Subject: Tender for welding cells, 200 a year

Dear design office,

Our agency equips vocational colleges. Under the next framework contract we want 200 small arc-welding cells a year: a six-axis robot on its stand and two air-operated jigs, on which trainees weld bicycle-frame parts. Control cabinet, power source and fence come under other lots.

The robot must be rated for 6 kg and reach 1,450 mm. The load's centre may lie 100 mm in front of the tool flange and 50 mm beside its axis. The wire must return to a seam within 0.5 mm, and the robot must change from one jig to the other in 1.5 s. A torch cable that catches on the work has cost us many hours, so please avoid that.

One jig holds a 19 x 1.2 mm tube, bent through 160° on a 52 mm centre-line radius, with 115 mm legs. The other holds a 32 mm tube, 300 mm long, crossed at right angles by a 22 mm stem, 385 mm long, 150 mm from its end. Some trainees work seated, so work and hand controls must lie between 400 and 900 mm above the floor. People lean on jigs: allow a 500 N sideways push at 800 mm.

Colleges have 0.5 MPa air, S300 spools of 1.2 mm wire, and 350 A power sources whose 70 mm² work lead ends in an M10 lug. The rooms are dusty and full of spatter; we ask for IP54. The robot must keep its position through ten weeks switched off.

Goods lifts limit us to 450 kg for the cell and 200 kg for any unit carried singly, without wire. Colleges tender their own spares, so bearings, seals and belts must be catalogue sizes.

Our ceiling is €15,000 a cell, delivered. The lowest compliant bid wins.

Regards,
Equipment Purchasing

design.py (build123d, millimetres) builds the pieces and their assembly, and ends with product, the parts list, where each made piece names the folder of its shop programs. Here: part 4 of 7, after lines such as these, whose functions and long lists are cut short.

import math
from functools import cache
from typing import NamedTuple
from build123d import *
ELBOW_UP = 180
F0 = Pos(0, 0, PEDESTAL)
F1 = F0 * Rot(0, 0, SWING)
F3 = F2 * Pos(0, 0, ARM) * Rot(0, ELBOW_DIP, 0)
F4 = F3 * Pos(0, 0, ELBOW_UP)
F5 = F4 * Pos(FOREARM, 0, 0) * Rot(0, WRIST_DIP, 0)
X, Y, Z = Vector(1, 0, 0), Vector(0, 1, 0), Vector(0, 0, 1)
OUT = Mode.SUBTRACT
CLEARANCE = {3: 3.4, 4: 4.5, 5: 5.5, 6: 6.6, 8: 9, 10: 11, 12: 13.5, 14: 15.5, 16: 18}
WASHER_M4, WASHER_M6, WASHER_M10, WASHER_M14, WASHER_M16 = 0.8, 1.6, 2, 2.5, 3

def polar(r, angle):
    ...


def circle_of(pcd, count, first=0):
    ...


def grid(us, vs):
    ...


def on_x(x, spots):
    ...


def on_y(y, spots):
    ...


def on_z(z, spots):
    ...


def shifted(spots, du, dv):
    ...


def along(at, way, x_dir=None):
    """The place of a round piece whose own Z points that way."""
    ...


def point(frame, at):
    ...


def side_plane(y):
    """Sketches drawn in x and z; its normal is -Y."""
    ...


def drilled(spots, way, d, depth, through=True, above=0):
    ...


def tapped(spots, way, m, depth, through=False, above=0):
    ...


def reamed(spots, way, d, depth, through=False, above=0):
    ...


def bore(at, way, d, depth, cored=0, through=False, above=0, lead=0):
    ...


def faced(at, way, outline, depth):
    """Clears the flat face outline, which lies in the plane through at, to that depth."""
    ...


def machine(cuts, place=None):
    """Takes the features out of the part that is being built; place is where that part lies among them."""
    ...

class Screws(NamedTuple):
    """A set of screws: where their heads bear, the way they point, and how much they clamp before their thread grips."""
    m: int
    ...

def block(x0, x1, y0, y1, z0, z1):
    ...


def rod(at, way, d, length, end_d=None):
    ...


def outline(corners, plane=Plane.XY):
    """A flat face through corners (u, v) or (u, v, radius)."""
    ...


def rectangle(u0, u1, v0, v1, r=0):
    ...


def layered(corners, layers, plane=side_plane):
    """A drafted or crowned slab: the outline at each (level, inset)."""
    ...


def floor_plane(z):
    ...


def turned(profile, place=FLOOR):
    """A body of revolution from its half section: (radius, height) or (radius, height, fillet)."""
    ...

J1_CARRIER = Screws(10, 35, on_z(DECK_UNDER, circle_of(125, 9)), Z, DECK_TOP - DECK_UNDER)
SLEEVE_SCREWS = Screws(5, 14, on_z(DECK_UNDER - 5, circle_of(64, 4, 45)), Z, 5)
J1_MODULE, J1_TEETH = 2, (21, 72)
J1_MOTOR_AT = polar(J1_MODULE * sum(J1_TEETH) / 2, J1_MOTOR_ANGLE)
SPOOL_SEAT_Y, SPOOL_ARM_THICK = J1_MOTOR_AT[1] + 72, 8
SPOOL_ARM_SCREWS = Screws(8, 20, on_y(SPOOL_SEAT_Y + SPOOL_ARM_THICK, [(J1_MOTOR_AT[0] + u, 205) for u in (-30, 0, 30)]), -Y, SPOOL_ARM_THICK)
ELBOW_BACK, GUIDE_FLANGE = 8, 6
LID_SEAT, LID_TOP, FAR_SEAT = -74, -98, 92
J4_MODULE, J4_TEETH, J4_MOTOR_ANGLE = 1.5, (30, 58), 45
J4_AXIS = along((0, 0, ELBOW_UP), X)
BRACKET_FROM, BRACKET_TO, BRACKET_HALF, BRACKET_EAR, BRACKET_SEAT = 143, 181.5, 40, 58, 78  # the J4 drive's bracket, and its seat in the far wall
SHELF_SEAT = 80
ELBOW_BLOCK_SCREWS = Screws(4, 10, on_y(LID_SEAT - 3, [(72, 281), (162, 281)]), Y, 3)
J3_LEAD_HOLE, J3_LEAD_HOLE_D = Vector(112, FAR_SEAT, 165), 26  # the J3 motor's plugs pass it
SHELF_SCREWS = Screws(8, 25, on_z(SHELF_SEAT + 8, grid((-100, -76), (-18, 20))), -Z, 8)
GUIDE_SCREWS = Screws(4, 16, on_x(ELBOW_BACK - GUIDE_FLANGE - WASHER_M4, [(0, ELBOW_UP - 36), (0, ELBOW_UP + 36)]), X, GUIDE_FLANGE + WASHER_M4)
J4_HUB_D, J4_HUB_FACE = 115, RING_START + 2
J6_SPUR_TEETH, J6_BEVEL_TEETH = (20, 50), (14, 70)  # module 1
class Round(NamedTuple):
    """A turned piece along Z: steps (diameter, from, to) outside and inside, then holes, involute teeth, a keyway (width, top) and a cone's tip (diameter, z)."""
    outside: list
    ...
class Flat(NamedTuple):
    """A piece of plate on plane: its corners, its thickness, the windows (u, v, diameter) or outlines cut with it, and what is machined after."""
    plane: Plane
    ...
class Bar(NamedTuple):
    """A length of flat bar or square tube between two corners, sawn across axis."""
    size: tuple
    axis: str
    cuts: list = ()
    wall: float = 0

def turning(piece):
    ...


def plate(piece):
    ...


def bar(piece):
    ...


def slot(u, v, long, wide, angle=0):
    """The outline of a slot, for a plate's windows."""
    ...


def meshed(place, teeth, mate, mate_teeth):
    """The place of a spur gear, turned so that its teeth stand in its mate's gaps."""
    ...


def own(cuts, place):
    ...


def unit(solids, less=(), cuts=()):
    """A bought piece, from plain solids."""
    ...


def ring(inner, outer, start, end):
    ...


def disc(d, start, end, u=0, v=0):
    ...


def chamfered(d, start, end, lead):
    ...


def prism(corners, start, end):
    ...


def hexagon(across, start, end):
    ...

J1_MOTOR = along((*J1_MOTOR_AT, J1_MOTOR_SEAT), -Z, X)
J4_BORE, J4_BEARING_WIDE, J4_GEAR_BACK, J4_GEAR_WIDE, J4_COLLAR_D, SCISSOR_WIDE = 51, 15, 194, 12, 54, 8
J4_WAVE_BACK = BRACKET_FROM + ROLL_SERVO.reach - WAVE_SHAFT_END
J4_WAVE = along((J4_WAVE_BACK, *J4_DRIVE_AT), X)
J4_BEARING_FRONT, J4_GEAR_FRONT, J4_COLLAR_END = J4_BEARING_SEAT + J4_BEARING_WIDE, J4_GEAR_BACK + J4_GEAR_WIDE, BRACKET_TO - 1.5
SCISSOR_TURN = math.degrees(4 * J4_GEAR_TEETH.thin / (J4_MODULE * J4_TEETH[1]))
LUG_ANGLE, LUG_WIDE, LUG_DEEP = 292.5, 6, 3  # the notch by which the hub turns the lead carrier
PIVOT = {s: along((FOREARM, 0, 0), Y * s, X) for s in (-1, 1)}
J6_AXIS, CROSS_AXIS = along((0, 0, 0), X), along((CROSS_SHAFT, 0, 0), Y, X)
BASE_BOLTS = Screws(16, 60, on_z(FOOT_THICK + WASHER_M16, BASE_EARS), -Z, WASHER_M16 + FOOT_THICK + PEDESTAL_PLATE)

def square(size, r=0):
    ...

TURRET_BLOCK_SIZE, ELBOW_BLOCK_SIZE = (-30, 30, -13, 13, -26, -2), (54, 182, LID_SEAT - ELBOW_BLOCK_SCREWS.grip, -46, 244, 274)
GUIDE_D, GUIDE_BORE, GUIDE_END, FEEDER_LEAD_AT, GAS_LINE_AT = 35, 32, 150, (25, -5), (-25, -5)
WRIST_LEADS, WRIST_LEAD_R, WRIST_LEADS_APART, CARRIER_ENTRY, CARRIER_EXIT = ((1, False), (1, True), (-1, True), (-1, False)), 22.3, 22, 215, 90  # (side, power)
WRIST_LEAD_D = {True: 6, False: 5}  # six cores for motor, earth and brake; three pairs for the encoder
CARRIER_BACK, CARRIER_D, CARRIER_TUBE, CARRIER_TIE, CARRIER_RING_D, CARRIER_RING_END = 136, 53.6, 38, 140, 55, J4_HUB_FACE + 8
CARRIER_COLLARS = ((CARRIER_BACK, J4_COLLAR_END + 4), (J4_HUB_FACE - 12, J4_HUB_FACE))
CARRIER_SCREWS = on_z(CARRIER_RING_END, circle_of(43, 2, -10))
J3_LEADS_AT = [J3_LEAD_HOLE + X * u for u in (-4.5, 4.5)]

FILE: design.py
def make_elbow_plug_block():
    """It hangs in the near window, right behind the lid."""
    x0, x1, y0, _, _, top = ELBOW_BLOCK_SIZE
    return unit([block(*ELBOW_BLOCK_SIZE), block(x0 + 8, x1 - 8, y0, LID_SEAT, top, top + 12)], cuts=ELBOW_BLOCK_SCREWS.clear())


def wrist_lead_angle(middle, n):
    return middle + WRIST_LEADS_APART * (1.5 - n)


def lead_channels(middle, start, end, lip=0):
    """Open channels for the wrist leads, narrowed by lip where the leads snap in."""
    def channel(d):
        return disc(d + 0.2, start, end, WRIST_LEAD_R).fuse(block(WRIST_LEAD_R, CARRIER_RING_D, lip - d / 2 - 0.1, d / 2 + 0.1 - lip, start, end))
    return [Rot(0, 0, wrist_lead_angle(middle, n)) * channel(WRIST_LEAD_D[power]) for n, (_, power) in enumerate(WRIST_LEADS)]


def make_lead_carrier():
    """It turns with the forearm and bears the guide's front end. The wrist leads lie still in its channels, past the J4 bracket, and flex only in their loops behind it.
    With its ring and the guide off it slides out backward, and their plugs pass the bare bore."""
    rear, front = CARRIER_COLLARS
    with BuildPart() as part:
        add([disc(CARRIER_D, CARRIER_BACK, J4_COLLAR_END), disc(CARRIER_TUBE, J4_COLLAR_END, J4_HUB_FACE), *(disc(J4_BORE - 0.4, *collar) for collar in CARRIER_COLLARS)])
        add([*lead_channels(CARRIER_ENTRY, *rear, 0.4), *lead_channels(CARRIER_EXIT, *front)], mode=OUT)
        add(ring(J4_BORE - 0.4, CARRIER_RING_D, CARRIER_TIE - 1.5, CARRIER_TIE + 1.5), mode=OUT)
        machine([*bore((0, 0, CARRIER_BACK), Z, GUIDE_D + 1, GUIDE_END + 1 - CARRIER_BACK), *bore((0, 0, GUIDE_END + 1), Z, GUIDE_BORE, J4_HUB_FACE - GUIDE_END - 1, through=True, lead=1.5),
                 *drilled([p - Z * (CARRIER_RING_END - J4_HUB_FACE) for p in CARRIER_SCREWS], -Z, 2.3, 10)])
    return part.part


def make_carrier_ring():
    """It holds the carrier in J4, and its lug lies in the hub's notch. The torch cable bends over its round mouth."""
    inner, outer = GUIDE_BORE / 2, CARRIER_RING_D / 2
    with BuildPart() as part:
        add(turned([(inner, J4_HUB_FACE), (outer, J4_HUB_FACE), (outer, CARRIER_RING_END), (inner, CARRIER_RING_END, 2.5)]))
        add(Rot(0, 0, LUG_ANGLE) * block(J4_BORE / 2, outer + 1, 0.2 - LUG_WIDE / 2, LUG_WIDE / 2 - 0.2, J4_HUB_FACE - LUG_DEEP + 0.3, J4_HUB_FACE + 3))
        add(lead_channels(CARRIER_EXIT, J4_HUB_FACE, CARRIER_RING_END), mode=OUT)
        machine(drilled(CARRIER_SCREWS, -Z, 3.3, CARRIER_RING_END - J4_HUB_FACE))
    return part.part


def make_lead_grommet():
    """Split through its two holes; the wall's face is z = 0."""
    return unit([disc(J3_LEAD_HOLE_D + 0.4, -8, 0), disc(J3_LEAD_HOLE_D + 4, 0, 3)], [disc(6, -8, 3, p.X - J3_LEAD_HOLE.X) for p in J3_LEADS_AT])

def make_cable_guide():
    """The tube that leads the torch cable past the J4 motor and the wrist leads' loops to the carrier. Its mouth is rounded."""
    start = ELBOW_BACK - GUIDE_FLANGE
    with BuildPart() as part:
        with BuildSketch(floor_plane(start)):
            Ellipse(36, 42)
            with Locations(FEEDER_LEAD_AT, GAS_LINE_AT):
                Circle(4.5, mode=OUT)
        extrude(amount=GUIDE_FLANGE)
        add(chamfered(GUIDE_D, start, GUIDE_END, 0.4))
        with Locations((0, 0, start)):
            Cylinder(GUIDE_BORE / 2, GUIDE_END - start, align=(Align.CENTER, Align.CENTER, Align.MIN), mode=OUT)
        fillet([edge for edge in part.edges().filter_by(GeomType.CIRCLE).group_by(Axis.Z)[0] if edge.radius > GUIDE_BORE / 4], 3)
        machine(own(GUIDE_SCREWS.clear(), J4_AXIS))
    return part.part


def make_cable_bush():
    return unit([ring(6.2, 9.4, -6, 0), ring(6.2, 12, 0, 2)])


def make_blanking_plug():
    return unit([turned([(0, -7.5), (4.6, -7.5), (5.6, -6), (5, -6), (5, 0), (6.5, 0), (6, 1.2), (0, 1.5)])])


# ---------------------------------------------------------------- wire spool, in F1, and wire feeder, in F3
SPOOL_AT, SPOOL_R, SPOOL_WIDE, SPOOL_BACK = (-200, 395), 158, 130, SPOOL_SEAT_Y + SPOOL_ARM_THICK
SPOOL_AXIS, SPOOL_SPLIT = along((SPOOL_AT[0], SPOOL_BACK, SPOOL_AT[1]), Y), 60
SPOOL_OUTLET, SPOOL_WAY = Vector(-426, SPOOL_BACK + 30, 429), Vector(-0.72, 0, 0.7).normalized()
SPOOL_SCREWS = Screws(8, 20, on_y(SPOOL_SEAT_Y, [(-240, 345), (-185, 403)]), Y, SPOOL_ARM_THICK)
SPOOL_ARM = Flat(side_plane(SPOOL_BACK), [(J1_MOTOR_AT[0] + 45, 190, 5), (J1_MOTOR_AT[0] + 45, 230, 10), (-175, 440, 25), (-275, 340, 25), (J1_MOTOR_AT[0] - 45, 190, 10)], SPOOL_ARM_THICK,
                 [(p.X, p.Z, CLEARANCE[8]) for p in SPOOL_ARM_SCREWS.spots + SPOOL_SCREWS.spots])
SPOOL_RIBS, SPOOL_RIB_WIDE = (84, 106, 128, 150), 6
SPOOL_TAPS = SPOOL_SCREWS.taps() + tapped([SPOOL_OUTLET], -SPOOL_WAY, 12, 16, above=4)
SHELF_TOP, FEEDER_SLIDE = SHELF_SEAT + 8, 25
FEEDER_CASE, FEEDER_DOOR = (-328, -112, -100, -15, 130, 297), (-300, -112, -15, 45, 130, 285)
FEEDER_SCREWS = Screws(6, 14, on_z(SHELF_SEAT, grid((-245, -160), (-62, 14))), Z, SHELF_TOP - SHELF_SEAT)
SHELF = Flat(floor_plane(SHELF_SEAT), rectangle(-290, -62, -88, 40, 6), SHELF_TOP - SHELF_SEAT,
             [*((p.X, p.Y, CLEARANCE[8]) for p in SHELF_SCREWS.spots), *(slot(p.X, p.Y, 2 * FEEDER_SLIDE + CLEARANCE[6], CLEARANCE[6]) for p in FEEDER_SCREWS.spots)])
FEEDER_OUTLET, FEEDER_INLET = Vector(-84, 0, ELBOW_UP), Vector(-342, -41, 160)
FEEDER_BUTTONS, FEEDER_CASE_SCREWS, FEEDER_WIRE = on_x(FEEDER_CASE[1], grid((-88, -62), [277])), on_y(FEEDER_CASE[2], grid((-312, -128), [194])), Vector(FEEDER_CASE[1], -20, 210)
FEEDER_TAPS = FEEDER_SCREWS.taps() + tapped([FEEDER_INLET], X, 12, 16)


def make_spool_arm():
    return plate(SPOOL_ARM)


def spool_shell(start, end):
    """A slice of the drum round an S300 spool (EN ISO 544: 300 across, 103 wide, bore 50.5)."""
    drum = turned([(0, 0), (SPOOL_R, 0, 8), (SPOOL_R, SPOOL_WIDE, 14), (0, SPOOL_WIDE)], SPOOL_AXIS)
    room = turned([(0, 20), (SPOOL_R - 5, 20), (SPOOL_R - 5, SPOOL_WIDE - 4, 3), (0, SPOOL_WIDE - 4)], SPOOL_AXIS)
    return drum.cut(room) & (SPOOL_AXIS * disc(3 * SPOOL_R, start, end))


def spool_lip():
    """The lid's lip, whose bead snaps into the hood's rim."""
    r, z = SPOOL_R - 2.5, SPOOL_SPLIT
    return turned([(SPOOL_R - 5, z - 9), (r, z - 9), (r + 0.6, z - 6), (r, z - 5.5), (r, z), (SPOOL_R - 5, z)], SPOOL_AXIS)


def make_spool_hood():
    spout = layered([(-330, 470), (-405, 452, 6), (-445, 405, 6), (-320, 300)], [(SPOOL_BACK, 0), (SPOOL_BACK + SPOOL_SPLIT, 0)])
    between_ribs = [SPOOL_AXIS * ring(2 * inner, 2 * (outer - SPOOL_RIB_WIDE), 0, 2) for inner, outer in zip(SPOOL_RIBS, SPOOL_RIBS[1:])]
    return unit([spool_shell(0, SPOOL_SPLIT), spout.cut(SPOOL_AXIS * disc(2 * SPOOL_R - 2, 10, SPOOL_WIDE)), SPOOL_AXIS * disc(50, 20, SPOOL_WIDE - 4)], [spool_lip(), *between_ribs], SPOOL_TAPS)


def make_spool_lid():
    return unit([spool_shell(SPOOL_SPLIT, SPOOL_WIDE), spool_lip()])


def make_liner_guard():
    """The quick coupling and its kink spring, along Z."""
    coils = [(7.5 if k % 2 else 6, 62 + 3 * k) for k in range(22)]
    return unit([turned([(4.1, -12), (6, -12), (6, 0), (7, 0), (7, 12), (9, 12), (9, 30), (6.5, 32), (6.5, 38), (8.5, 40), (8.5, 60), *coils, (4.1, coils[-1][1])])])


def make_feeder_shelf():
    return plate(SHELF)


def make_feeder_case():
    x0, x1, y0, y1, z0, z1 = FEEDER_CASE
    case = block(*FEEDER_CASE)
    louvres = [Solid.extrude(outline([(y0, z), (y0 - 5, z), (y0, z + 9)], Plane.YZ.offset(start)), X * 80) for start in (x0 + 6, x0 + 104) for z in (206, 222, 238)]
    buttons = [rod(p, X, d, high) for p in FEEDER_BUTTONS for d, high in ((13, 2), (8, 6))]
    heads = [along(p, -Y) * chamfered(7, 0, 2.4, 1).cut(hexagon(2.5, 0.8, 3)) for p in FEEDER_CASE_SCREWS]
    return unit([case.fillet(4, case.edges().filter_by(Axis.X)), *louvres, *buttons, *heads, block(-355, -110, -84, 36, SHELF_TOP, SHELF_TOP + 8), block(-320, -120, -76, 28, SHELF_TOP + 8, z0),
                 turned([(0, 0), (44, 0), (44, 70), (40, 72), (40, 95, 8), (0, 95)], along((x0, -52, 215), -X)), rod((x0, FEEDER_INLET.Y, FEEDER_INLET.Z), -X, 20, x0 - FEEDER_INLET.X)], cuts=FEEDER_TAPS)


def make_feeder_door():
    door = block(*FEEDER_DOOR)
    return unit([door.fillet(14, door.edges().filter_by(Axis.X).group_by(Axis.Y)[-1])])


def make_feeder_latch():
    x, y = FEEDER_CASE[1], FEEDER_CASE[2]
    return unit([block(x, x + 3, y + 4, y + 74, 218, 242), block(x + 3, x + 11, y + 10, y + 62, 222, 238), rod((x + 8, y + 12, 216), Z, 8, 28)])


def make_feeder_connector():
    return unit([turned([(0, 0), (27, 0), (27, 8), (23, 8), (23, 28, 2), (0, 28)], along((FEEDER_CASE[1], 0, ELBOW_UP), X))])


# ---------------------------------------------------------------- large jig: welded frame and table
JIG_A = Pos(-90, -1220, 0) * Rot(0, 0, -3)
TUBE, TUBE_WALL, LEG_X, LEG_Y, PAD_THICK, LOW_RAILS, FRAME_TOP, TABLE_TOP = 60, 4, 175, 400, 6, 112, 323, 335
TAPPED_WALL = 6
TOP_RAILS = FRAME_TOP - TUBE / 2
LEGS = [Pos(s * LEG_X, t * LEG_Y, 0) * Rot(0, 0, 90 - 90 * s) for s, t in grid((-1, 1), (-1, 1))]
LONG_RAIL_TAPS, SHORT_RAIL_TAPS = [(0, -345), (0, 0), (0, 345)], [(-110, 0), (110, 0)]
TABLE_SCREWS = Screws(6, 20, on_z(TABLE_TOP, [p for s in (-1, 1) for p in shifted(LONG_RAIL_TAPS, s * LEG_X, 0) + shifted(SHORT_RAIL_TAPS, 0, s * LEG_Y)]), -Z, TABLE_TOP - FRAME_TOP, True)
FRAME_PAD = Flat(Plane.XY, rectangle(-31, 56, -31, 31, 2), PAD_THICK, [(43, 0, 11)])
FRAME_LEG = Bar((-TUBE / 2, TUBE / 2, -TUBE / 2, TUBE / 2, PAD_THICK, FRAME_TOP), "Z", wall=TUBE_WALL)
LONG_RAIL = Bar((-TUBE / 2, TUBE / 2, TUBE / 2 - LEG_Y, LEG_Y - TUBE / 2, -TUBE / 2, TUBE / 2), "Y", wall=TUBE_WALL)
SHORT_RAIL = Bar((TUBE / 2 - LEG_X, LEG_X - TUBE / 2, -TUBE / 2, TUBE / 2, -TUBE / 2, TUBE / 2), "X", wall=TUBE_WALL)
LONG_TOP_RAIL = LONG_RAIL._replace(wall=TAPPED_WALL, cuts=tapped(on_z(TUBE / 2, LONG_RAIL_TAPS), -Z, 6, TAPPED_WALL, True))
SHORT_TOP_RAIL = SHORT_RAIL._replace(wall=TAPPED_WALL, cuts=tapped(on_z(TUBE / 2, SHORT_RAIL_TAPS), -Z, 6, TAPPED_WALL, True))

# the columns and what is clamped to them
COLUMN_D, COLUMNS, SUB_TOP, COLUMN_TOP = 40, (-345, -155), TABLE_TOP + 12, 1440
COLUMN_MIDDLE = sum(COLUMNS) / 2
CROSS_ARM_FACE, CROSS_ARM_TOP, ARM_BLOCKS, CARRIAGE_BARS, CARRIAGE_FACE = -30, 1260, (1234, 1134), (652, 846), 24
SUB_SCREWS = Screws(8, 20, on_z(SUB_TOP, [(70, -375), (145, -375), (70, -132), (145, -132)]), -Z, SUB_TOP - TABLE_TOP, True)
COLUMN_FOOT_SCREWS = Screws(6, 20, on_z(10, circle_of(70, 4, 45)), -Z, 10)
COLUMN_FEET = [Pos(0, y, SUB_TOP) for y in COLUMNS]
TIE_SCREWS = Screws(8, 30, on_z(COLUMN_TOP + 15, grid([0], COLUMNS)), -Z, 15)
ARM_BLOCK_SCREWS = Screws(8, 25, on_x(CROSS_ARM_FACE - 15, grid((-37, 37), [0])), X, 15)
ARM_BLOCK_PLACES = [Pos(0, y, z) for y, z in grid(COLUMNS, ARM_BLOCKS)]
STRIP_SCREWS = Screws(6, 20, on_z(CROSS_ARM_TOP + 10, grid([CROSS_ARM_FACE - 7.5], (-380, -250, -60, 90, 240))), -Z, 10, True)
CARRIAGE_SCREWS = Screws(8, 25, on_x(CARRIAGE_FACE + 12, grid((-40, 40), [0])), -X, 12)
CARRIAGE_PLACES = [Pos(0, COLUMN_MIDDLE, z) for z in CARRIAGE_BARS]
COLUMN_SET_SCREW = along((COLUMN_D / 2 + 8, 0, 0), X)


def set_screw_hole(y, z, reach):
    return tapped([(reach, y, z)], -X, 8, reach - COLUMN_D / 2 + 1, True)


def repeated(cuts, places):
    """The same features once at each place."""
    return [cut for place in places for cut in own(cuts, place.inverse())]


COLUMN_FOOT = Round([(84, 0, 10), (56, 10, 44)], [(COLUMN_D + 0.04, 0, 44)], COLUMN_FOOT_SCREWS.clear() + set_screw_hole(0, 30, 28))
COLUMN = Round([(COLUMN_D, SUB_TOP, COLUMN_TOP)], cuts=tapped([(0, 0, COLUMN_TOP)], -Z, 8, 18))
TOP_TIE = Bar((-20, 20, COLUMN_MIDDLE - 120, COLUMN_MIDDLE + 120, COLUMN_TOP, COLUMN_TOP + 15), "Y", TIE_SCREWS.clear())
ARM_BLOCK = Bar((CROSS_ARM_FACE, 30, -46, 46, -23, 23), "Y",
                [*bore((0, 0, 23), -Z, COLUMN_D + 0.04, 46, through=True), *(cut for s in (-1, 1) for cut in faced((30, 0, 0), -X, outline(rectangle(s * 29, s * 56, -36, 36, 11), Plane.YZ.offset(30)), 46)),
                 *ARM_BLOCK_SCREWS.taps(through=14), *set_screw_hole(0, 0, 30)])
CARRIAGE_BAR = Bar((-CARRIAGE_FACE - 4, CARRIAGE_FACE, -128, 128, -17.5, 17.5), "Y",
                   [*(cut for y in COLUMNS for cut in bore((0, y - COLUMN_MIDDLE, 17.5), -Z, COLUMN_D + 0.04, 35, through=True)), *CARRIAGE_SCREWS.taps(),
                    *(cut for s in (-1, 1) for cut in tapped([(0, s * 128, 0)], -Y * s, 8, 14, True))])
CARRIAGE_PLATE = Flat(Plane.YZ.offset(CARRIAGE_FACE), rectangle(COLUMN_MIDDLE - 72, COLUMN_MIDDLE + 85, CARRIAGE_BARS[0] - 17, CARRIAGE_BARS[1] + 17, 2), 12,
                      [*(slot(COLUMN_MIDDLE + y, sum(CARRIAGE_BARS) / 2, 100, 28, 90) for y in (-35, 50)), *((COLUMN_MIDDLE + p.Y, z, CLEARANCE[8]) for p in CARRIAGE_SCREWS.spots for z in CARRIAGE_BARS)])

# the air slide that presses the work down
WORK_Y, SLIDE_TOP, SLIDE_LOW, SLIDE_FACE, SLIDE_STROKE, HEAD_TOP, HEAD_LOW = 212, 1235, 1035, 45, 75, 957, 937
SLIDE_RESERVE, PULL_RESERVE = 5, 3  # stroke left when a clamp meets the work, so that its whole force bears there
SLIDE_BODY_FACE, SLIDE_LUG, GRIPPER_LOW, JAW_LOW, FINGER_BACK = 20, SLIDE_LOW + 55, HEAD_LOW - 50, HEAD_LOW - 125, 58
CROSS_ARM_LOW, CROSS_ARM_STEP, CROSS_ARM_TAB, ARCH_AT, LIGHTENING = 1105, 1146, 1090, 120, (COLUMN_MIDDLE, -72, 25)
SLIDE_SCREWS = Screws(6, 25, on_x(CROSS_ARM_FACE - 15, grid((WORK_Y - 18, WORK_Y + 18), (SLIDE_LOW + 75, SLIDE_TOP - 20))), X, 15)
SLIDE_PLATE_SCREWS = Screws(6, 20, on_x(SLIDE_FACE + 12, grid((WORK_Y - 15, WORK_Y + 15), (HEAD_TOP + 30, HEAD_TOP + 95))), -X, 12, True)
HEAD_PLATE_SCREWS = Screws(6, 35, on_z(HEAD_LOW, grid([SLIDE_FACE + 6], (WORK_Y - 17, WORK_Y + 17))), Z, HEAD_TOP - HEAD_LOW, True)
GRIPPER_SCREWS = Screws(6, 30, on_z(HEAD_TOP, [(4, WORK_Y), (72, WORK_Y)]), -Z, HEAD_TOP - HEAD_LOW, True)
FINGER_SCREWS = Screws(5, 20, on_x(FINGER_BACK + 12, grid([WORK_Y], (JAW_LOW + 10, JAW_LOW + 26))), -X, 12, True)
CROSS_ARM = Flat(Plane.YZ.offset(CROSS_ARM_FACE - 15), [(-405, CROSS_ARM_LOW), (-100, CROSS_ARM_LOW), (-100, CROSS_ARM_STEP, 5), (ARCH_AT - 30, CROSS_ARM_STEP), (ARCH_AT - 30, CROSS_ARM_STEP + 38, 29),
                                                        (ARCH_AT + 30, CROSS_ARM_STEP + 38, 29), (ARCH_AT + 30, CROSS_ARM_TAB), (260, CROSS_ARM_TAB), (260, CROSS_ARM_TOP), (-405, CROSS_ARM_TOP)], 15,
                 [(y, sum(ARM_BLOCKS) / 2, 45) for y in LIGHTENING] + [(*p, 6) for p in grid((-349, -197), (1186, 1202))], repeated(ARM_BLOCK_SCREWS.clear(), ARM_BLOCK_PLACES) + SLIDE_SCREWS.clear() + STRIP_SCREWS.taps())
STRIP_NOTCH = COLUMN_D / 2 + 1
ARM_STRIP = Flat(floor_plane(CROSS_ARM_TOP), [(-52, 300), (-52, -405), (0, -405), *((u, y + s * STRIP_NOTCH, *r) for y in COLUMNS for s in (-1, 1) for u, *r in ((0,), (-STRIP_NOTCH, COLUMN_D / 2))[::-s]), (0, 300)], 10, cuts=STRIP_SCREWS.clear())
SLIDE_PLATE = Bar((SLIDE_FACE, SLIDE_FACE + 12, WORK_Y - 25, WORK_Y + 25, HEAD_TOP, HEAD_TOP + 110), "Z", SLIDE_PLATE_SCREWS.clear() + HEAD_PLATE_SCREWS.taps()
                  + drilled(on_x(SLIDE_FACE + 12, grid([WORK_Y], (HEAD_TOP + 30, HEAD_TOP + 95))), -X, 4, 12))
HEAD_PLATE = Bar((-8, 85, WORK_Y - 35, WORK_Y + 35, HEAD_LOW, HEAD_TOP), "X", HEAD_PLATE_SCREWS.clear() + GRIPPER_SCREWS.clear())

# the upright plate that locates a bent tube
UPRIGHT_FACE, UPRIGHT_HALF, UPRIGHT_TOP, UPRIGHT_THICK, FOOT_BACK = 55, 215, 760, 12, -70
UPRIGHT_SHOULDER, GUSSET_TOP, WINDOW_Y = 680, 620, 104
UPRIGHT_BACK = UPRIGHT_FACE - UPRIGHT_THICK
WORK_D, WORK_BEND, WORK_SPLAY, WORK_LEG, PEG_D, PEG_TOP, BOSS_AT = 19, 52, 10, 115, 24, 742, 684
WORK_TOP = PEG_TOP + PEG_D / 2 + WORK_D
BEND_CENTRE, PEG_PLAY = WORK_TOP - WORK_D / 2 - WORK_BEND, 0.1


def beside_leg(side, down, out):
    """A place on the upright, so far down a leg of the work and so far outward from its axis."""
    (u, v), (du, dv) = polar(WORK_BEND + out, WORK_SPLAY), polar(down, WORK_SPLAY - 90)
    return WORK_Y + side * (u + du), BEND_CENTRE + v + dv


PEGS = [(WORK_Y, PEG_TOP), *(beside_leg(s, down, out * ((PEG_D + WORK_D) / 2 + PEG_PLAY)) for s in (-1, 1) for down, out in ((11, 1), (110, -1)))]
CLAMP_BAR_AT, PAD_Y, PAD_STUD_FROM, PAD_STUD_LONG = 104, 57, 89, 60
# One pad presses the work on a bare copper shoe, which takes the power source's work lead behind the plate.
SHOE_AT, SHOE_D, SHOE_PROUD, SHOE_BACK = along((UPRIGHT_FACE, WORK_Y + PAD_Y, BOSS_AT), X), 20, 0.1, -UPRIGHT_THICK - 14
SHOE_SCREW = Screws(10, 16, [Vector(0, 0, SHOE_BACK - WASHER_M10)], Z, WASHER_M10)
RETURN_SHOE = Round([(30, SHOE_BACK, -UPRIGHT_THICK), (SHOE_D + 0.03, -UPRIGHT_THICK, SHOE_PROUD)], cuts=SHOE_SCREW.taps())
PEG_SCREWS = Screws(8, 30, on_x(UPRIGHT_FACE + 20, PEGS), -X, 20)
PULL_AXIS, PULL_STROKE, PULL_LONG, BOSS_LONG = along((UPRIGHT_FACE, WORK_Y, BOSS_AT), X), 35, 64.5, 44
BAR_SCREW = Screws(6, 25, on_x(CLAMP_BAR_AT + 12, [(WORK_Y, BOSS_AT)]), -X, 12, True)
BOSS_SCREWS = Screws(5, 55, on_z(BOSS_LONG, [(0, -17), (0, 17)]), -Z, BOSS_LONG, True)
PULL_SCREWS = Screws(5, 75, on_z(-UPRIGHT_THICK - PULL_LONG, [(-20, -20), (20, 20)]), Z, PULL_LONG)
PAD_SPOTS = grid((WORK_Y - PAD_Y, WORK_Y + PAD_Y), [BOSS_AT])
GUSSET_SCREWS = Screws(6, 25, on_x(UPRIGHT_FACE, grid([0], [TABLE_TOP + 12 + 63 * k for k in range(5)])), -X, UPRIGHT_THICK, True)
GUSSETS = [Pos(0, WORK_Y + s * (UPRIGHT_HALF - 6), 0) for s in (-1, 1)]
UPRIGHT_SCREWS = Screws(5, 25, on_x(UPRIGHT_FACE, grid([WORK_Y + 65 * (k - 2) for k in range(5)], [TABLE_TOP + 8])), -X, UPRIGHT_THICK, True)
UPRIGHT_FOOT_SCREWS = Screws(8, 25, on_z(TABLE_TOP + 16, grid((-50, 5), (WORK_Y - 165, WORK_Y + 165))), -Z, 16)
AIR_INLET = Vector(22, 100, TABLE_TOP + 16)
GUSSET_FOOT_SCREWS = [Screws(5, 25, on_y(WORK_Y + s * UPRIGHT_HALF, grid((-55, -25, 5), [TABLE_TOP + 8])), -Y * s, 12) for s in (-1, 1)]
UPRIGHT = Flat(Plane.YZ.offset(UPRIGHT_BACK), [(WORK_Y + s * u, v) for s in (1, -1) for u, v in ((UPRIGHT_HALF, TABLE_TOP), (UPRIGHT_HALF, UPRIGHT_SHOULDER), (130, UPRIGHT_TOP))[::s]], UPRIGHT_THICK,
               [*(rectangle(WORK_Y + s * WINDOW_Y - 17, WORK_Y + s * WINDOW_Y + 17, BOSS_AT - 88, BOSS_AT + 16, 8) for s in (-1, 1)), slot(WORK_Y, BOSS_AT - 140, 90, 14, 90), (WORK_Y, BOSS_AT, 16)],
               [*faced((UPRIGHT_FACE, 0, 0), -X, outline([(WORK_Y + s * u, BOSS_AT - v, r) for s in (1, -1) for u, v, r in ((125, 255, 22), (70, 96, 12))[::s]], Plane.YZ.offset(UPRIGHT_FACE)), 2),
                *PEG_SCREWS.taps(through=UPRIGHT_THICK), *reamed([SHOE_AT.position], -X, SHOE_D, UPRIGHT_THICK, True), *repeated(BOSS_SCREWS.taps(through=UPRIGHT_THICK) + PULL_SCREWS.taps(through=UPRIGHT_THICK), [PULL_AXIS]), *UPRIGHT_SCREWS.clear(), *repeated(GUSSET_SCREWS.clear(), GUSSETS)])
UPRIGHT_GUSSET = Flat(side_plane(6), [(UPRIGHT_BACK, TABLE_TOP), (UPRIGHT_BACK, GUSSET_TOP), (15, GUSSET_TOP), (FOOT_BACK, TABLE_TOP + 20), (FOOT_BACK, TABLE_TOP)], 12,
                      cuts=GUSSET_SCREWS.taps() + own(GUSSET_FOOT_SCREWS[0].clear(), GUSSETS[0]))
UPRIGHT_FOOT = Flat(floor_plane(TABLE_TOP), rectangle(FOOT_BACK, UPRIGHT_BACK, WORK_Y - UPRIGHT_HALF + 12, WORK_Y + UPRIGHT_HALF - 12), 16,
                    cuts=[*UPRIGHT_FOOT_SCREWS.clear(), *tapped([AIR_INLET], -Z, 8, 16, True), *UPRIGHT_SCREWS.taps(), *(cut for screws in GUSSET_FOOT_SCREWS for cut in screws.taps())])
PEG = Round([(PEG_D, 0, 20)], [(8.4, 0, 20)])
CENTRE_BOSS = Round([(50, 0, BOSS_LONG)], [(15, 0, BOSS_LONG)], BOSS_SCREWS.clear())
CLAMP_BAR = Bar((CLAMP_BAR_AT, CLAMP_BAR_AT + 12, WORK_Y - 72, WORK_Y + 72, BOSS_AT - 15, BOSS_AT + 15), "Y", BAR_SCREW.clear() + tapped(on_x(CLAMP_BAR_AT + 12, PAD_SPOTS), -X, 6, 12, True))
CLAMP_PAD = Round([(30, UPRIGHT_FACE + SHOE_PROUD + WORK_D, CLAMP_BAR_AT)], cuts=tapped([(0, 0, CLAMP_BAR_AT)], -Z, 6, CLAMP_BAR_AT - PAD_STUD_FROM + 1))
FINGER = Flat(Plane.YZ.offset(FINGER_BACK), [(WORK_Y + s * u, v) for s in (1, -1) for u, v in ((9, WORK_TOP), (18, JAW_LOW - 12), (18, JAW_LOW + 36))[::s]], 12, cuts=FINGER_SCREWS.clear())

# the post with three hand valves
POST_Y, POST_FOOT_TOP, VALVE_X, VALVES = -255, SUB_TOP + 12, 104, (465, 580, 698)
POST_SCREWS = Screws(6, 25, on_z(SUB_TOP, grid((90, 130), [POST_Y + 6])), Z, 12, True)
POST_FOOT_SCREWS = Screws(8, 20, on_z(POST_FOOT_TOP, grid((75, 145), (POST_Y - 42, POST_Y + 50))), -Z, 12)
VALVE_SCREWS = Screws(4, 30, on_y(-24, [(-10, -20), (-10, 20)]), Y, 24)
MANIFOLD = Pos(120, -338, SUB_TOP)
MANIFOLD_SCREWS = Screws(5, 30, on_z(20, [(-33, 0), (33, 0)]), -Z, 20)
MANIFOLD_PORTS = [Vector(u, 0, 32) for u in (-7, 7, 21)]
MANIFOLD_INLET = Vector(-21, 0, 32)
VALVE_PLACES = [Pos(VALVE_X, POST_Y, z) for z in VALVES]
VALVE_POST = Flat(side_plane(POST_Y + 12), [(76, POST_FOOT_TOP), (144, POST_FOOT_TOP), (144, 630), (100, 850), (76, 850)], 12, cuts=POST_SCREWS.taps() + repeated(VALVE_SCREWS.taps(through=12), VALVE_PLACES))
POST_FOOT = Flat(floor_plane(SUB_TOP), rectangle(60, 160, POST_Y - 56, POST_Y + 64, 2), 12, cuts=POST_SCREWS.clear() + POST_FOOT_SCREWS.clear())
SUB_PLATE = Flat(floor_plane(TABLE_TOP), rectangle(-50, 165, -392, -108, 2), SUB_TOP - TABLE_TOP,
                 cuts=SUB_SCREWS.clear() + POST_FOOT_SCREWS.taps(through=12) + repeated(MANIFOLD_SCREWS.taps(through=12), [MANIFOLD]) + repeated(COLUMN_FOOT_SCREWS.taps(through=12), COLUMN_FEET))
TABLE = Flat(floor_plane(FRAME_TOP), rectangle(-210, 210, -435, 435, 6), TABLE_TOP - FRAME_TOP, cuts=TABLE_SCREWS.clear() + SUB_SCREWS.taps(through=12) + UPRIGHT_FOOT_SCREWS.taps(through=12))
SLIDE_PORTS = [Vector(-5, WORK_Y - 44, z) for z in (SLIDE_TOP - 55, SLIDE_LOW + 25)]
PULL_PORTS = [Vector(-38, 0, z) for z in (-22, -66)]
VALVE_PORTS, VALVE_INLET = [Vector(u, -12, 42) for u in (-8, 8)], Vector(0, -12, -42)
SILENCERS = [along((u, -12, -30), -Z) for u in (-12, 12)]
GRIPPER_PORTS = [Vector(x, WORK_Y - 32, HEAD_LOW - 27) for x in (4, 22)]


def air_ports(spots, way, long=12):
    """Push-in fittings that end at these spots."""
    return [turned([(0, 0), (5, 0), (5, 2), (6.5, 2), (6.5, long + 2), (0, long + 2)], along(p, -way)) for p in spots]


def slide_lug(start, long, play):
    """The T-shaped guide between the air slide's body and its table."""
    return [block(8 + play, SLIDE_BODY_FACE + 0.1, WORK_Y - 8 - play, WORK_Y + 8 + play, start, start + long), block(2 - play, 8 + play, WORK_Y - 12 - play, WORK_Y + 12 + play, start, start + long)]


def make_slide_body():
    """Its ports are speed controllers, each with its knob."""
    return unit([block(CROSS_ARM_FACE, SLIDE_BODY_FACE, WORK_Y - 30, WORK_Y + 30, SLIDE_LOW, SLIDE_TOP), *air_ports(SLIDE_PORTS, -Y, 14), *(rod(p + Y * 7, -X, 8, 20) for p in SLIDE_PORTS)], slide_lug(SLIDE_LUG - SLIDE_RESERVE, 40 + SLIDE_STROKE, 0.05), SLIDE_SCREWS.taps())


def make_slide_table():
    return unit([block(SLIDE_BODY_FACE + 0.1, SLIDE_FACE, WORK_Y - 26, WORK_Y + 26, HEAD_TOP + 15, SLIDE_TOP - 56), *slide_lug(SLIDE_LUG, 40, 0)],
                cuts=SLIDE_PLATE_SCREWS.taps() + [cut for d, across in ((8, [0]), (3, (-17, 17))) for cut in drilled(on_x(SLIDE_FACE, shifted(grid(across, (0, 30, 60)), WORK_Y, SLIDE_LUG)), -X, d, 4, False)])


def make_gripper():
    jaw = Solid.extrude(outline([(-4, GRIPPER_LOW), (8, GRIPPER_LOW), (8, JAW_LOW + 34), (22, JAW_LOW + 8), (22, JAW_LOW), (14, JAW_LOW), (-4, JAW_LOW + 30)], side_plane(WORK_Y + 12)), -Y * 24)
    return unit([block(-4, 80, WORK_Y - 18, WORK_Y + 18, GRIPPER_LOW, HEAD_LOW), block(FINGER_BACK - 14, FINGER_BACK, WORK_Y - 14, WORK_Y + 14, JAW_LOW, GRIPPER_LOW), jaw, *air_ports(GRIPPER_PORTS, -Y, 14)],
                cuts=GRIPPER_SCREWS.taps() + FINGER_SCREWS.taps())


def make_gripper_sensor():
    return unit([prism(rectangle(80, 94, WORK_Y - 16, WORK_Y + 16, 5), JAW_LOW + 38, HEAD_LOW - 4), *(rod((94, WORK_Y + u, HEAD_LOW - v), X, 6, 3) for u, v in ((-7, 16), (7, 32)))])


def make_bent_tube():
    """The work: a seat-stay bridge, hung over the top peg."""
    centre = Vector(UPRIGHT_FACE + SHOE_PROUD + WORK_D / 2, WORK_Y, BEND_CENTRE)
    ends = [centre + Vector(0, s * math.cos(math.radians(WORK_SPLAY)), math.sin(math.radians(WORK_SPLAY))) * WORK_BEND for s in (-1, 1)]
    tips = [p + Vector(0, s * math.sin(math.radians(WORK_SPLAY)), -math.cos(math.radians(WORK_SPLAY))) * WORK_LEG for p, s in zip(ends, (-1, 1))]
    with BuildPart() as part:
        with BuildLine() as path:
            Line(tips[0], ends[0])
            ThreePointArc(ends[0], centre + Z * WORK_BEND, ends[1])
            Line(ends[1], tips[1])
        with BuildSketch(Plane(tips[0], z_dir=ends[0] - tips[0])):
            Circle(WORK_D / 2)
            Circle(WORK_D / 2 - 1.2, mode=OUT)
        sweep(path=path.line)
    return part.part


def make_pull_cylinder():
    back = -UPRIGHT_THICK - PULL_LONG
    return unit([prism(square(52, 5), back, -UPRIGHT_THICK), *air_ports(PULL_PORTS, -X)], [hexagon(12.06, back + 6, 0), disc(40.06, back + 6, back + 20 + PULL_STROKE)], PULL_SCREWS.clear())


def make_pull_rod():
    back = -UPRIGHT_THICK - PULL_LONG
    return unit([disc(40, back + 6 + PULL_RESERVE, back + 20 + PULL_RESERVE), hexagon(12, back + 20, CLAMP_BAR_AT - UPRIGHT_FACE)], cuts=own(BAR_SCREW.taps(), PULL_AXIS))


def make_air_manifold():
    return unit([block(-40, 40, -10, 10, 0, 20), *air_ports([*MANIFOLD_PORTS, MANIFOLD_INLET], Z)], cuts=MANIFOLD_SCREWS.clear())


def make_air_inlet():
    """The plug for the shop's hose points to -X, the jig's own hose leaves upward."""
    return unit([disc(8, -10, 0), block(-9, 9, -9, 9, 0, 24), rod((-9, 0, 14), -X, 12, 10), rod((-19, 0, 14), -X, 10, 20), *air_ports([Vector(0, 0, 36)], Z)])


def make_valve_silencer():
    return unit([turned([(0, 0), (4.5, 0), (4.5, 5), (4, 5), (3, 14, 1), (0, 14)])])


def make_valve_body():
    """It lies against the plane y = 0, on its -Y side."""
    return unit([block(-17, 17, -24, 0, -30, 30), *air_ports(VALVE_PORTS, Z), *air_ports([VALVE_INLET], -Z)], cuts=VALVE_SCREWS.clear())


def make_valve_lever():
    return unit([prism(rectangle(17, 48, -28, 0, 5), -16, 16), turned([(0, 0), (6, 0), (6, 16), (10, 22), (9, 75, 5), (0, 75)], along((34, -26, 0), -Y))])


# ---------------------------------------------------------------- small jig: a post and a slanted locating plate
JIG_B = Pos(998, 42, 0) * Rot(0, 0, 2)
STAND_FOOT, STAND_TUBE, STAND_TOP, DECK_LEVEL, PANEL_FACE, PANEL_BACK = 12, 100, 453, 480, 110, 125
SLANT = Pos(-33, 0, 651) * Rot(0, -48, 0)
# Its work is a cross: a 32 mm tube lies in the vees, and a 22 mm stem of 385 passes through it, lies in the rest and is pushed by the cone on to the copper bar.
STEM_D, CROSS_TUBE_D, WORK_HEIGHT = 22, 32, 55
ROD_D, ROD_Y, RODS, ROD_ENDS, CONE_Y, CONE_STROKE = 25, 150, (95, 157), (-228, 385), PANEL_FACE - WORK_HEIGHT, 50
STEM_HALF, STEM_BED, VEE_HALF = STEM_D / 2 + 0.1, WORK_HEIGHT - STEM_D / 2, CROSS_TUBE_D / math.sqrt(2)
DECK_SCREWS = Screws(8, 25, on_z(DECK_LEVEL, grid((-45, 0, 45), (64, 92))), -Z, 15, True)
PANEL_SCREWS = Screws(8, 30, on_z(DECK_LEVEL - 15, grid((-65, 35, 135), [PANEL_FACE + 7.5])), Z, 15)
BRACE_SCREWS = Screws(6, 30, on_y(PANEL_BACK, grid([136], (510, 610))), -Y, 15, True)
BRACE_FOOT_SCREW = Screws(6, 30, on_z(DECK_LEVEL - 15, [(136, 20)]), Z, 15)
FILTER_AT = (92, -62)
FILTER_SCREWS = Screws(5, 12, on_z(STAND_FOOT + 3, shifted([(-25, -34), (25, -34)], *FILTER_AT)), -Z, 3)
PANEL_VALVE = Pos(141, PANEL_FACE, 678) * Rot(0, 42, 0)
LOCATOR_SCREWS = Screws(8, 35, on_y(PANEL_FACE - 24, [(-16, 0), (16, 0)]), Y, 24)
LOCATORS = [Pos(u, 0, 0) for u in (-49, 49)]
VEE_SCREWS = Screws(6, 30, on_y(PANEL_BACK, [(0, -16), (0, 16)]), -Y, 15, True)
VEES = [Pos(u, 0, v) for u, v in ((-120, 0), (120, 0), (110, -60))]
REST_SCREWS = Screws(6, 30, on_y(PANEL_BACK, [(-20, 0), (20, 0)]), -Y, 15, True)
RESTS, REST_THICK = [Pos(0, 0, v) for v in (-50, -165)], 15
STOP_FACE, RETURN_THICK = RESTS[1].position.Z + REST_THICK / 2, 8
RETURN_BAR_SCREWS = Screws(5, 20, on_z(STOP_FACE - REST_THICK, grid([0], (PANEL_FACE - 35, PANEL_FACE - 15))), Z, REST_THICK, True)
# The bolt takes the lug of the power source's 70 mm2 work lead, 4.5 thick, and still stands 5 past its nut
RETURN_SCREW = Screws(10, 30, [Vector(0, PANEL_BACK + 20, STOP_FACE + RETURN_THICK + WASHER_M10)], -Z, RETURN_THICK + 2 * WASHER_M10)
RETURN_BAR = Bar((-10, 10, CONE_Y - 15, PANEL_BACK + 34, STOP_FACE, STOP_FACE + RETURN_THICK), "Y", RETURN_BAR_SCREWS.taps(through=RETURN_THICK) + RETURN_SCREW.clear(WASHER_M10, WASHER_M10 + RETURN_THICK))
RETURN_HOLE = point(SLANT, (0, 0, STOP_FACE + RETURN_THICK / 2))
SPARE_HOLES = [(76, 795), (94, 775), (85, 765), (104, 766), (95, 757), (145, 737), (136, 728), (112, 698), (78, 660), (90, 506), (-127, 524), (-113, 522), (-136, 540)]
SPARE_SLOTS = [SLANT * outline(slot(148, v, 24, 7), side_plane(PANEL_FACE)) for v in (-12, -25)]
STACK_SCREWS = Screws(8, 30, on_y(PANEL_BACK, [(0, -85), (0, -130)]), -Y, 15, True)
HOLDER_SCREWS = Screws(8, 60, on_y(ROD_Y + 25, grid([sum(RODS) / 2], (-110, -30))), -Y, ROD_Y + 25 - PANEL_BACK)
ROD_SET_SCREW = along((0, ROD_Y + ROD_D / 2 + 8, 0), Y)
END_SCREWS = Screws(8, 25, on_z(377, grid((RODS[0] + 15, RODS[1] - 15), [ROD_Y - 14])), -Z, 12)
END_HALF, END_GAP = 25, 1
END_NEAR, END_SPLIT = ROD_Y - END_GAP / 2 - END_HALF, ROD_Y + END_GAP / 2
END_CAP_SCREWS = Screws(6, 35, on_y(END_NEAR + 6, grid((RODS[0] - 20, sum(RODS) / 2, RODS[1] + 20), [340])), Y, END_SPLIT - END_NEAR - 6)
CLEAT_SCREWS = Screws(6, 25, on_z(365, grid((100, 135), [PANEL_BACK - 14])), Z, 12, True)
CYLINDER = Pos(0, CONE_Y, 377)
STAND_SLOTS, STAND_SLOT_SIZE = grid((-122, 122), (-122, 122)), (30, 15)
STAND_BASE = Flat(Plane.XY, square(310, 3), STAND_FOOT, [slot(u, v, *STAND_SLOT_SIZE, math.degrees(math.atan2(v, u))) for u, v in STAND_SLOTS], FILTER_SCREWS.taps(through=STAND_FOOT))
STAND_POST = Bar((-STAND_TUBE / 2, STAND_TUBE / 2, -STAND_TUBE / 2, STAND_TUBE / 2, STAND_FOOT, STAND_TOP), "Z", wall=4)
STAND_GUSSET = Flat(side_plane(4), [(STAND_TUBE / 2, STAND_FOOT), (148, STAND_FOOT), (148, STAND_FOOT + 10), (STAND_TUBE / 2 + 8, 172), (STAND_TUBE / 2, 172)], 8)
STAND_CAP = Flat(floor_plane(STAND_TOP), rectangle(-58, 58, -56, 104, 3), 12, cuts=DECK_SCREWS.taps(through=12))
DECK = Flat(floor_plane(DECK_LEVEL - 15), rectangle(-85, 155, -70, 170, 2), 15, cuts=DECK_SCREWS.clear() + PANEL_SCREWS.clear() + BRACE_FOOT_SCREW.clear())
PANEL = Flat(side_plane(PANEL_BACK), [(-162, DECK_LEVEL), (157, DECK_LEVEL), (157, 805), (62, 805), (-162, 550)], PANEL_BACK - PANEL_FACE, [(RETURN_HOLE.X, RETURN_HOLE.Z, 24)],
             cuts=[*drilled(on_y(PANEL_FACE, SPARE_HOLES), Y, 6, 15), *(cut for face in SPARE_SLOTS for cut in faced(face.center(), Y, face, 6)), *PANEL_SCREWS.taps(), *BRACE_SCREWS.clear(), *repeated(VALVE_SCREWS.taps(through=15), [PANEL_VALVE]), *repeated(LOCATOR_SCREWS.taps(through=15), [SLANT * p for p in LOCATORS]),
                   *repeated(VEE_SCREWS.clear(), [SLANT * p for p in VEES]), *repeated(REST_SCREWS.clear(), [SLANT * p for p in RESTS]), *repeated(HOLDER_SCREWS.taps(through=15) + STACK_SCREWS.clear(), [SLANT])])
BRACE = Flat(Plane.YZ.offset(130), [(-20, DECK_LEVEL), (PANEL_FACE, DECK_LEVEL), (PANEL_FACE, 640), (85, 640), (-20, DECK_LEVEL + 15)], 12,
             cuts=BRACE_SCREWS.taps() + BRACE_FOOT_SCREW.taps() + drilled([(136, 70.5, 620)], Vector(0, 145, -105).normalized(), 5, 8, False))
LOCATOR = Bar((-35, 35, CONE_Y + CROSS_TUBE_D / 2, PANEL_FACE, -17, 17), "X", LOCATOR_SCREWS.clear(recess=WORK_HEIGHT - CROSS_TUBE_D / 2 - LOCATOR_SCREWS.grip))
VEE_BLOCK = Flat(Plane.YZ.offset(-10), [(PANEL_FACE, -28), (PANEL_FACE, 28), (CONE_Y, 28), (CONE_Y, VEE_HALF), (CONE_Y + VEE_HALF, 0, 4), (CONE_Y, -VEE_HALF), (CONE_Y, -28)], 20, cuts=VEE_SCREWS.taps())
REST_SIDE = ((32, 0), (32, 80), (22, 100))
TUBE_REST = Flat(floor_plane(-REST_THICK / 2), [(s * u, PANEL_FACE - v, *r) for s in (1, -1) for u, v, *r in (*REST_SIDE, (STEM_HALF, 100), (STEM_HALF, STEM_BED, STEM_D / 2))[::s]], REST_THICK, cuts=REST_SCREWS.taps())
END_STOP = TUBE_REST._replace(corners=[(s * u, PANEL_FACE - v) for s in (1, -1) for u, v in REST_SIDE[::s]], cuts=REST_SCREWS.taps() + own(RETURN_BAR_SCREWS.clear(), RESTS[1]))
STACK_BLOCK = Bar((-28, 28, PANEL_FACE - 70, PANEL_FACE, STOP_FACE + RETURN_THICK + 0.5, -58), "Z",
                  STACK_SCREWS.taps() + faced((0, PANEL_FACE - 70, 0), Y, outline(rectangle(-STEM_HALF, STEM_HALF, -160, -48, 8.5), side_plane(PANEL_FACE - 70)), 70 - STEM_BED))


def rod_bores(low, high, play):
    return [cut for u in RODS for cut in bore((u, ROD_Y, high), -Z, ROD_D + play, high - low, through=True)]


ROD_HOLDER = Bar((RODS[0] - 22, RODS[1] + 22, PANEL_BACK, ROD_Y + 25, -125, -15), "X", rod_bores(-125, -15, 0.04) + tapped(on_y(ROD_Y + 25, grid(RODS, [-70])), -Y, 8, 13.5, True) + HOLDER_SCREWS.clear())

END_BLOCK = Bar((RODS[0] - 28, RODS[1] + 28, END_NEAR, END_NEAR + END_HALF, 315, 365), "X", rod_bores(315, 365, 0) + END_SCREWS.taps() + END_CAP_SCREWS.clear(recess=6))
END_CAP = END_BLOCK._replace(size=(*END_BLOCK.size[:2], END_SPLIT, END_SPLIT + END_HALF, *END_BLOCK.size[4:]), cuts=rod_bores(315, 365, 0) + END_CAP_SCREWS.taps())
ARM_CLEAT = Bar((80, 150, PANEL_BACK - 26, PANEL_BACK - 2, 377, 405), "X", CLEAT_SCREWS.taps() + drilled([(87, PANEL_BACK - 26, 390)], Y, CLEARANCE[6], 24))
GUIDE_ROD = Round([(ROD_D, *ROD_ENDS)])
CYLINDER_ARM = Flat(floor_plane(365), [(-24, CONE_Y - 24, 10), (40, CONE_Y - 24, 20), (RODS[1] + 22, PANEL_BACK - 18, 3), (RODS[1] + 22, ROD_Y + 25, 3), (RODS[0] - 22, ROD_Y + 25, 10), (-24, CONE_Y + 24, 10)], 12,
                    [(u, ROD_Y, ROD_D + 1) for u in RODS], END_SCREWS.clear() + CLEAT_SCREWS.clear() + tapped([(0, CONE_Y, 377)], -Z, 22, 12, True))  # ISO 6432, bore 20: nose M22 x 1.5, rod M8
CONE = Round([(34, 243, 267), (14, 267, 289)], cuts=tapped([(0, 0, 289)], -Z, 8, 14), tip=(6, 224))
CYLINDER_PORTS = [Vector(0, -26, z) for z in (18, 135)]


def make_cylinder_barrel():
    return unit([disc(22, -12, 0), disc(28, 0, 30), disc(22, 30, 122), disc(28, 122, 148), block(-6, 6, -8, 8, 148, 168), *air_ports(CYLINDER_PORTS, -Y),
                 *(rod(p + Y * 7, -X, 8, 16) for p in CYLINDER_PORTS)], [disc(8.06, -12, 4), disc(20.06, 4, 14 + CONE_STROKE)])


def make_cylinder_rod():
    return unit([disc(8, -102, 4), disc(20, 4, 14)])


def make_air_filter():
    u, v = FILTER_AT
    return unit([block(u - 35, u + 35, v - 42, v + 20, STAND_FOOT, STAND_FOOT + 3), block(u - 35, u + 35, v + 17, v + 20, STAND_FOOT, 105), block(u - 30, u + 30, v - 26, v + 17, 62, 100), disc(38, 20, 62, u, v - 6),
                 disc(28, 100, 128, u, v - 6), *air_ports([Vector(u + 42, v - 6, 82)], X), *air_ports([Vector(u - 42, v - 6, 82)], -X)], cuts=FILTER_SCREWS.clear())


def make_frame_pad():
    return plate(FRAME_PAD)


def make_cross_arm():
    return plate(CROSS_ARM)


def make_carriage_plate():
    return plate(CARRIAGE_PLATE)


def make_upright():
    return plate(UPRIGHT)


def make_upright_gusset():
    return plate(UPRIGHT_GUSSET)


def make_upright_foot():
    return plate(UPRIGHT_FOOT)


def make_finger():
    return plate(FINGER)


def make_valve_post():
    return plate(VALVE_POST)


def make_post_foot():
    return plate(POST_FOOT)


def make_sub_plate():
    return plate(SUB_PLATE)


def make_table():
    return plate(TABLE)


def make_stand_base():
    return plate(STAND_BASE)


def make_stand_gusset():
    return plate(STAND_GUSSET)


def make_stand_cap():
    return plate(STAND_CAP)


def make_deck():
    return plate(DECK)


def make_panel():
    return plate(PANEL)


def make_brace():
    return plate(BRACE)


def make_vee_block():
    return plate(VEE_BLOCK)


def make_tube_rest():
    return plate(TUBE_REST)


def make_cylinder_arm():
    return plate(CYLINDER_ARM)


def make_frame_leg():
    return bar(FRAME_LEG)


def make_long_rail():
    return bar(LONG_RAIL)


def make_short_rail():
    return bar(SHORT_RAIL)


def make_long_top_rail():
    return bar(LONG_TOP_RAIL)


def make_short_top_rail():
    return bar(SHORT_TOP_RAIL)


def make_top_tie():
    return bar(TOP_TIE)


def make_arm_block():
    return bar(ARM_BLOCK)


def make_carriage_bar():
    return bar(CARRIAGE_BAR)


def make_arm_strip():
    return plate(ARM_STRIP)


def make_slide_plate():
    return bar(SLIDE_PLATE)


def make_head_plate():
    return bar(HEAD_PLATE)


def make_clamp_bar():
    return bar(CLAMP_BAR)


def make_clamp_pad():
    return turning(CLAMP_PAD)


def make_return_shoe():
    return turning(RETURN_SHOE)


def make_return_bar():
    return bar(RETURN_BAR)


def make_end_stop():
    return plate(END_STOP)


def make_end_cap():
    return bar(END_CAP)


def make_arm_cleat():
    return bar(ARM_CLEAT)


def make_stand_post():
    return bar(STAND_POST)


def make_locator():
    return bar(LOCATOR)


def make_rod_holder():
    return bar(ROD_HOLDER)


def make_end_block():
    return bar(END_BLOCK)


def make_column_foot():
    return turning(COLUMN_FOOT)


def make_column():
    return unit([disc(*COLUMN.outside[0])], cuts=COLUMN.cuts)


def make_peg():
    return turning(PEG)


def make_centre_boss():
    return turning(CENTRE_BOSS)


def make_guide_rod():
    return unit([disc(*GUIDE_ROD.outside[0])])


def make_cone():
    return turning(CONE)


def make_stack_block():
    return bar(STACK_BLOCK)


# ---------------------------------------------------------------- where the gears, bearings and screws stand
J1_INPUT = F1
J1_ROTOR = meshed(F1 * J1_MOTOR, J1_TEETH[0], J1_INPUT, J1_TEETH[1])
J4_FLEXSPLINE = meshed(F3 * J4_WAVE, J4_TEETH[0], F3 * J4_AXIS, J4_TEETH[1]) * Rot(0, 0, -SCISSOR_TURN / 2 * J4_TEETH[1] / J4_TEETH[0])
J4_ROTOR = J4_FLEXSPLINE * Pos(0, 0, BRACKET_FROM - J4_WAVE_BACK)
SCISSOR = F3 * J4_AXIS * Rot(0, 0, SCISSOR_TURN)
J5_INPUT = F5 * along((0, 0, 0), -Y, X)
J6_CROSS = F5 * CROSS_AXIS * Rot(0, 0, 180 / J6_BEVEL_TEETH[0])
J6_INPUT = meshed(F4 * PIVOT[1], J6_SPUR_TEETH[0], J6_CROSS, J6_SPUR_TEETH[1])
TOOL = F5 * J6_AXIS
SLANTED = JIG_B * SLANT


def within(frame, places):
    return [frame * place for place in places]


SCREWS = {
    "Base bolt": (BASE_BOLTS, [F0]), "J1 carrier screw": (J1_CARRIER, [F0]), "Sleeve screw": (SLEEVE_SCREWS, [F0]),
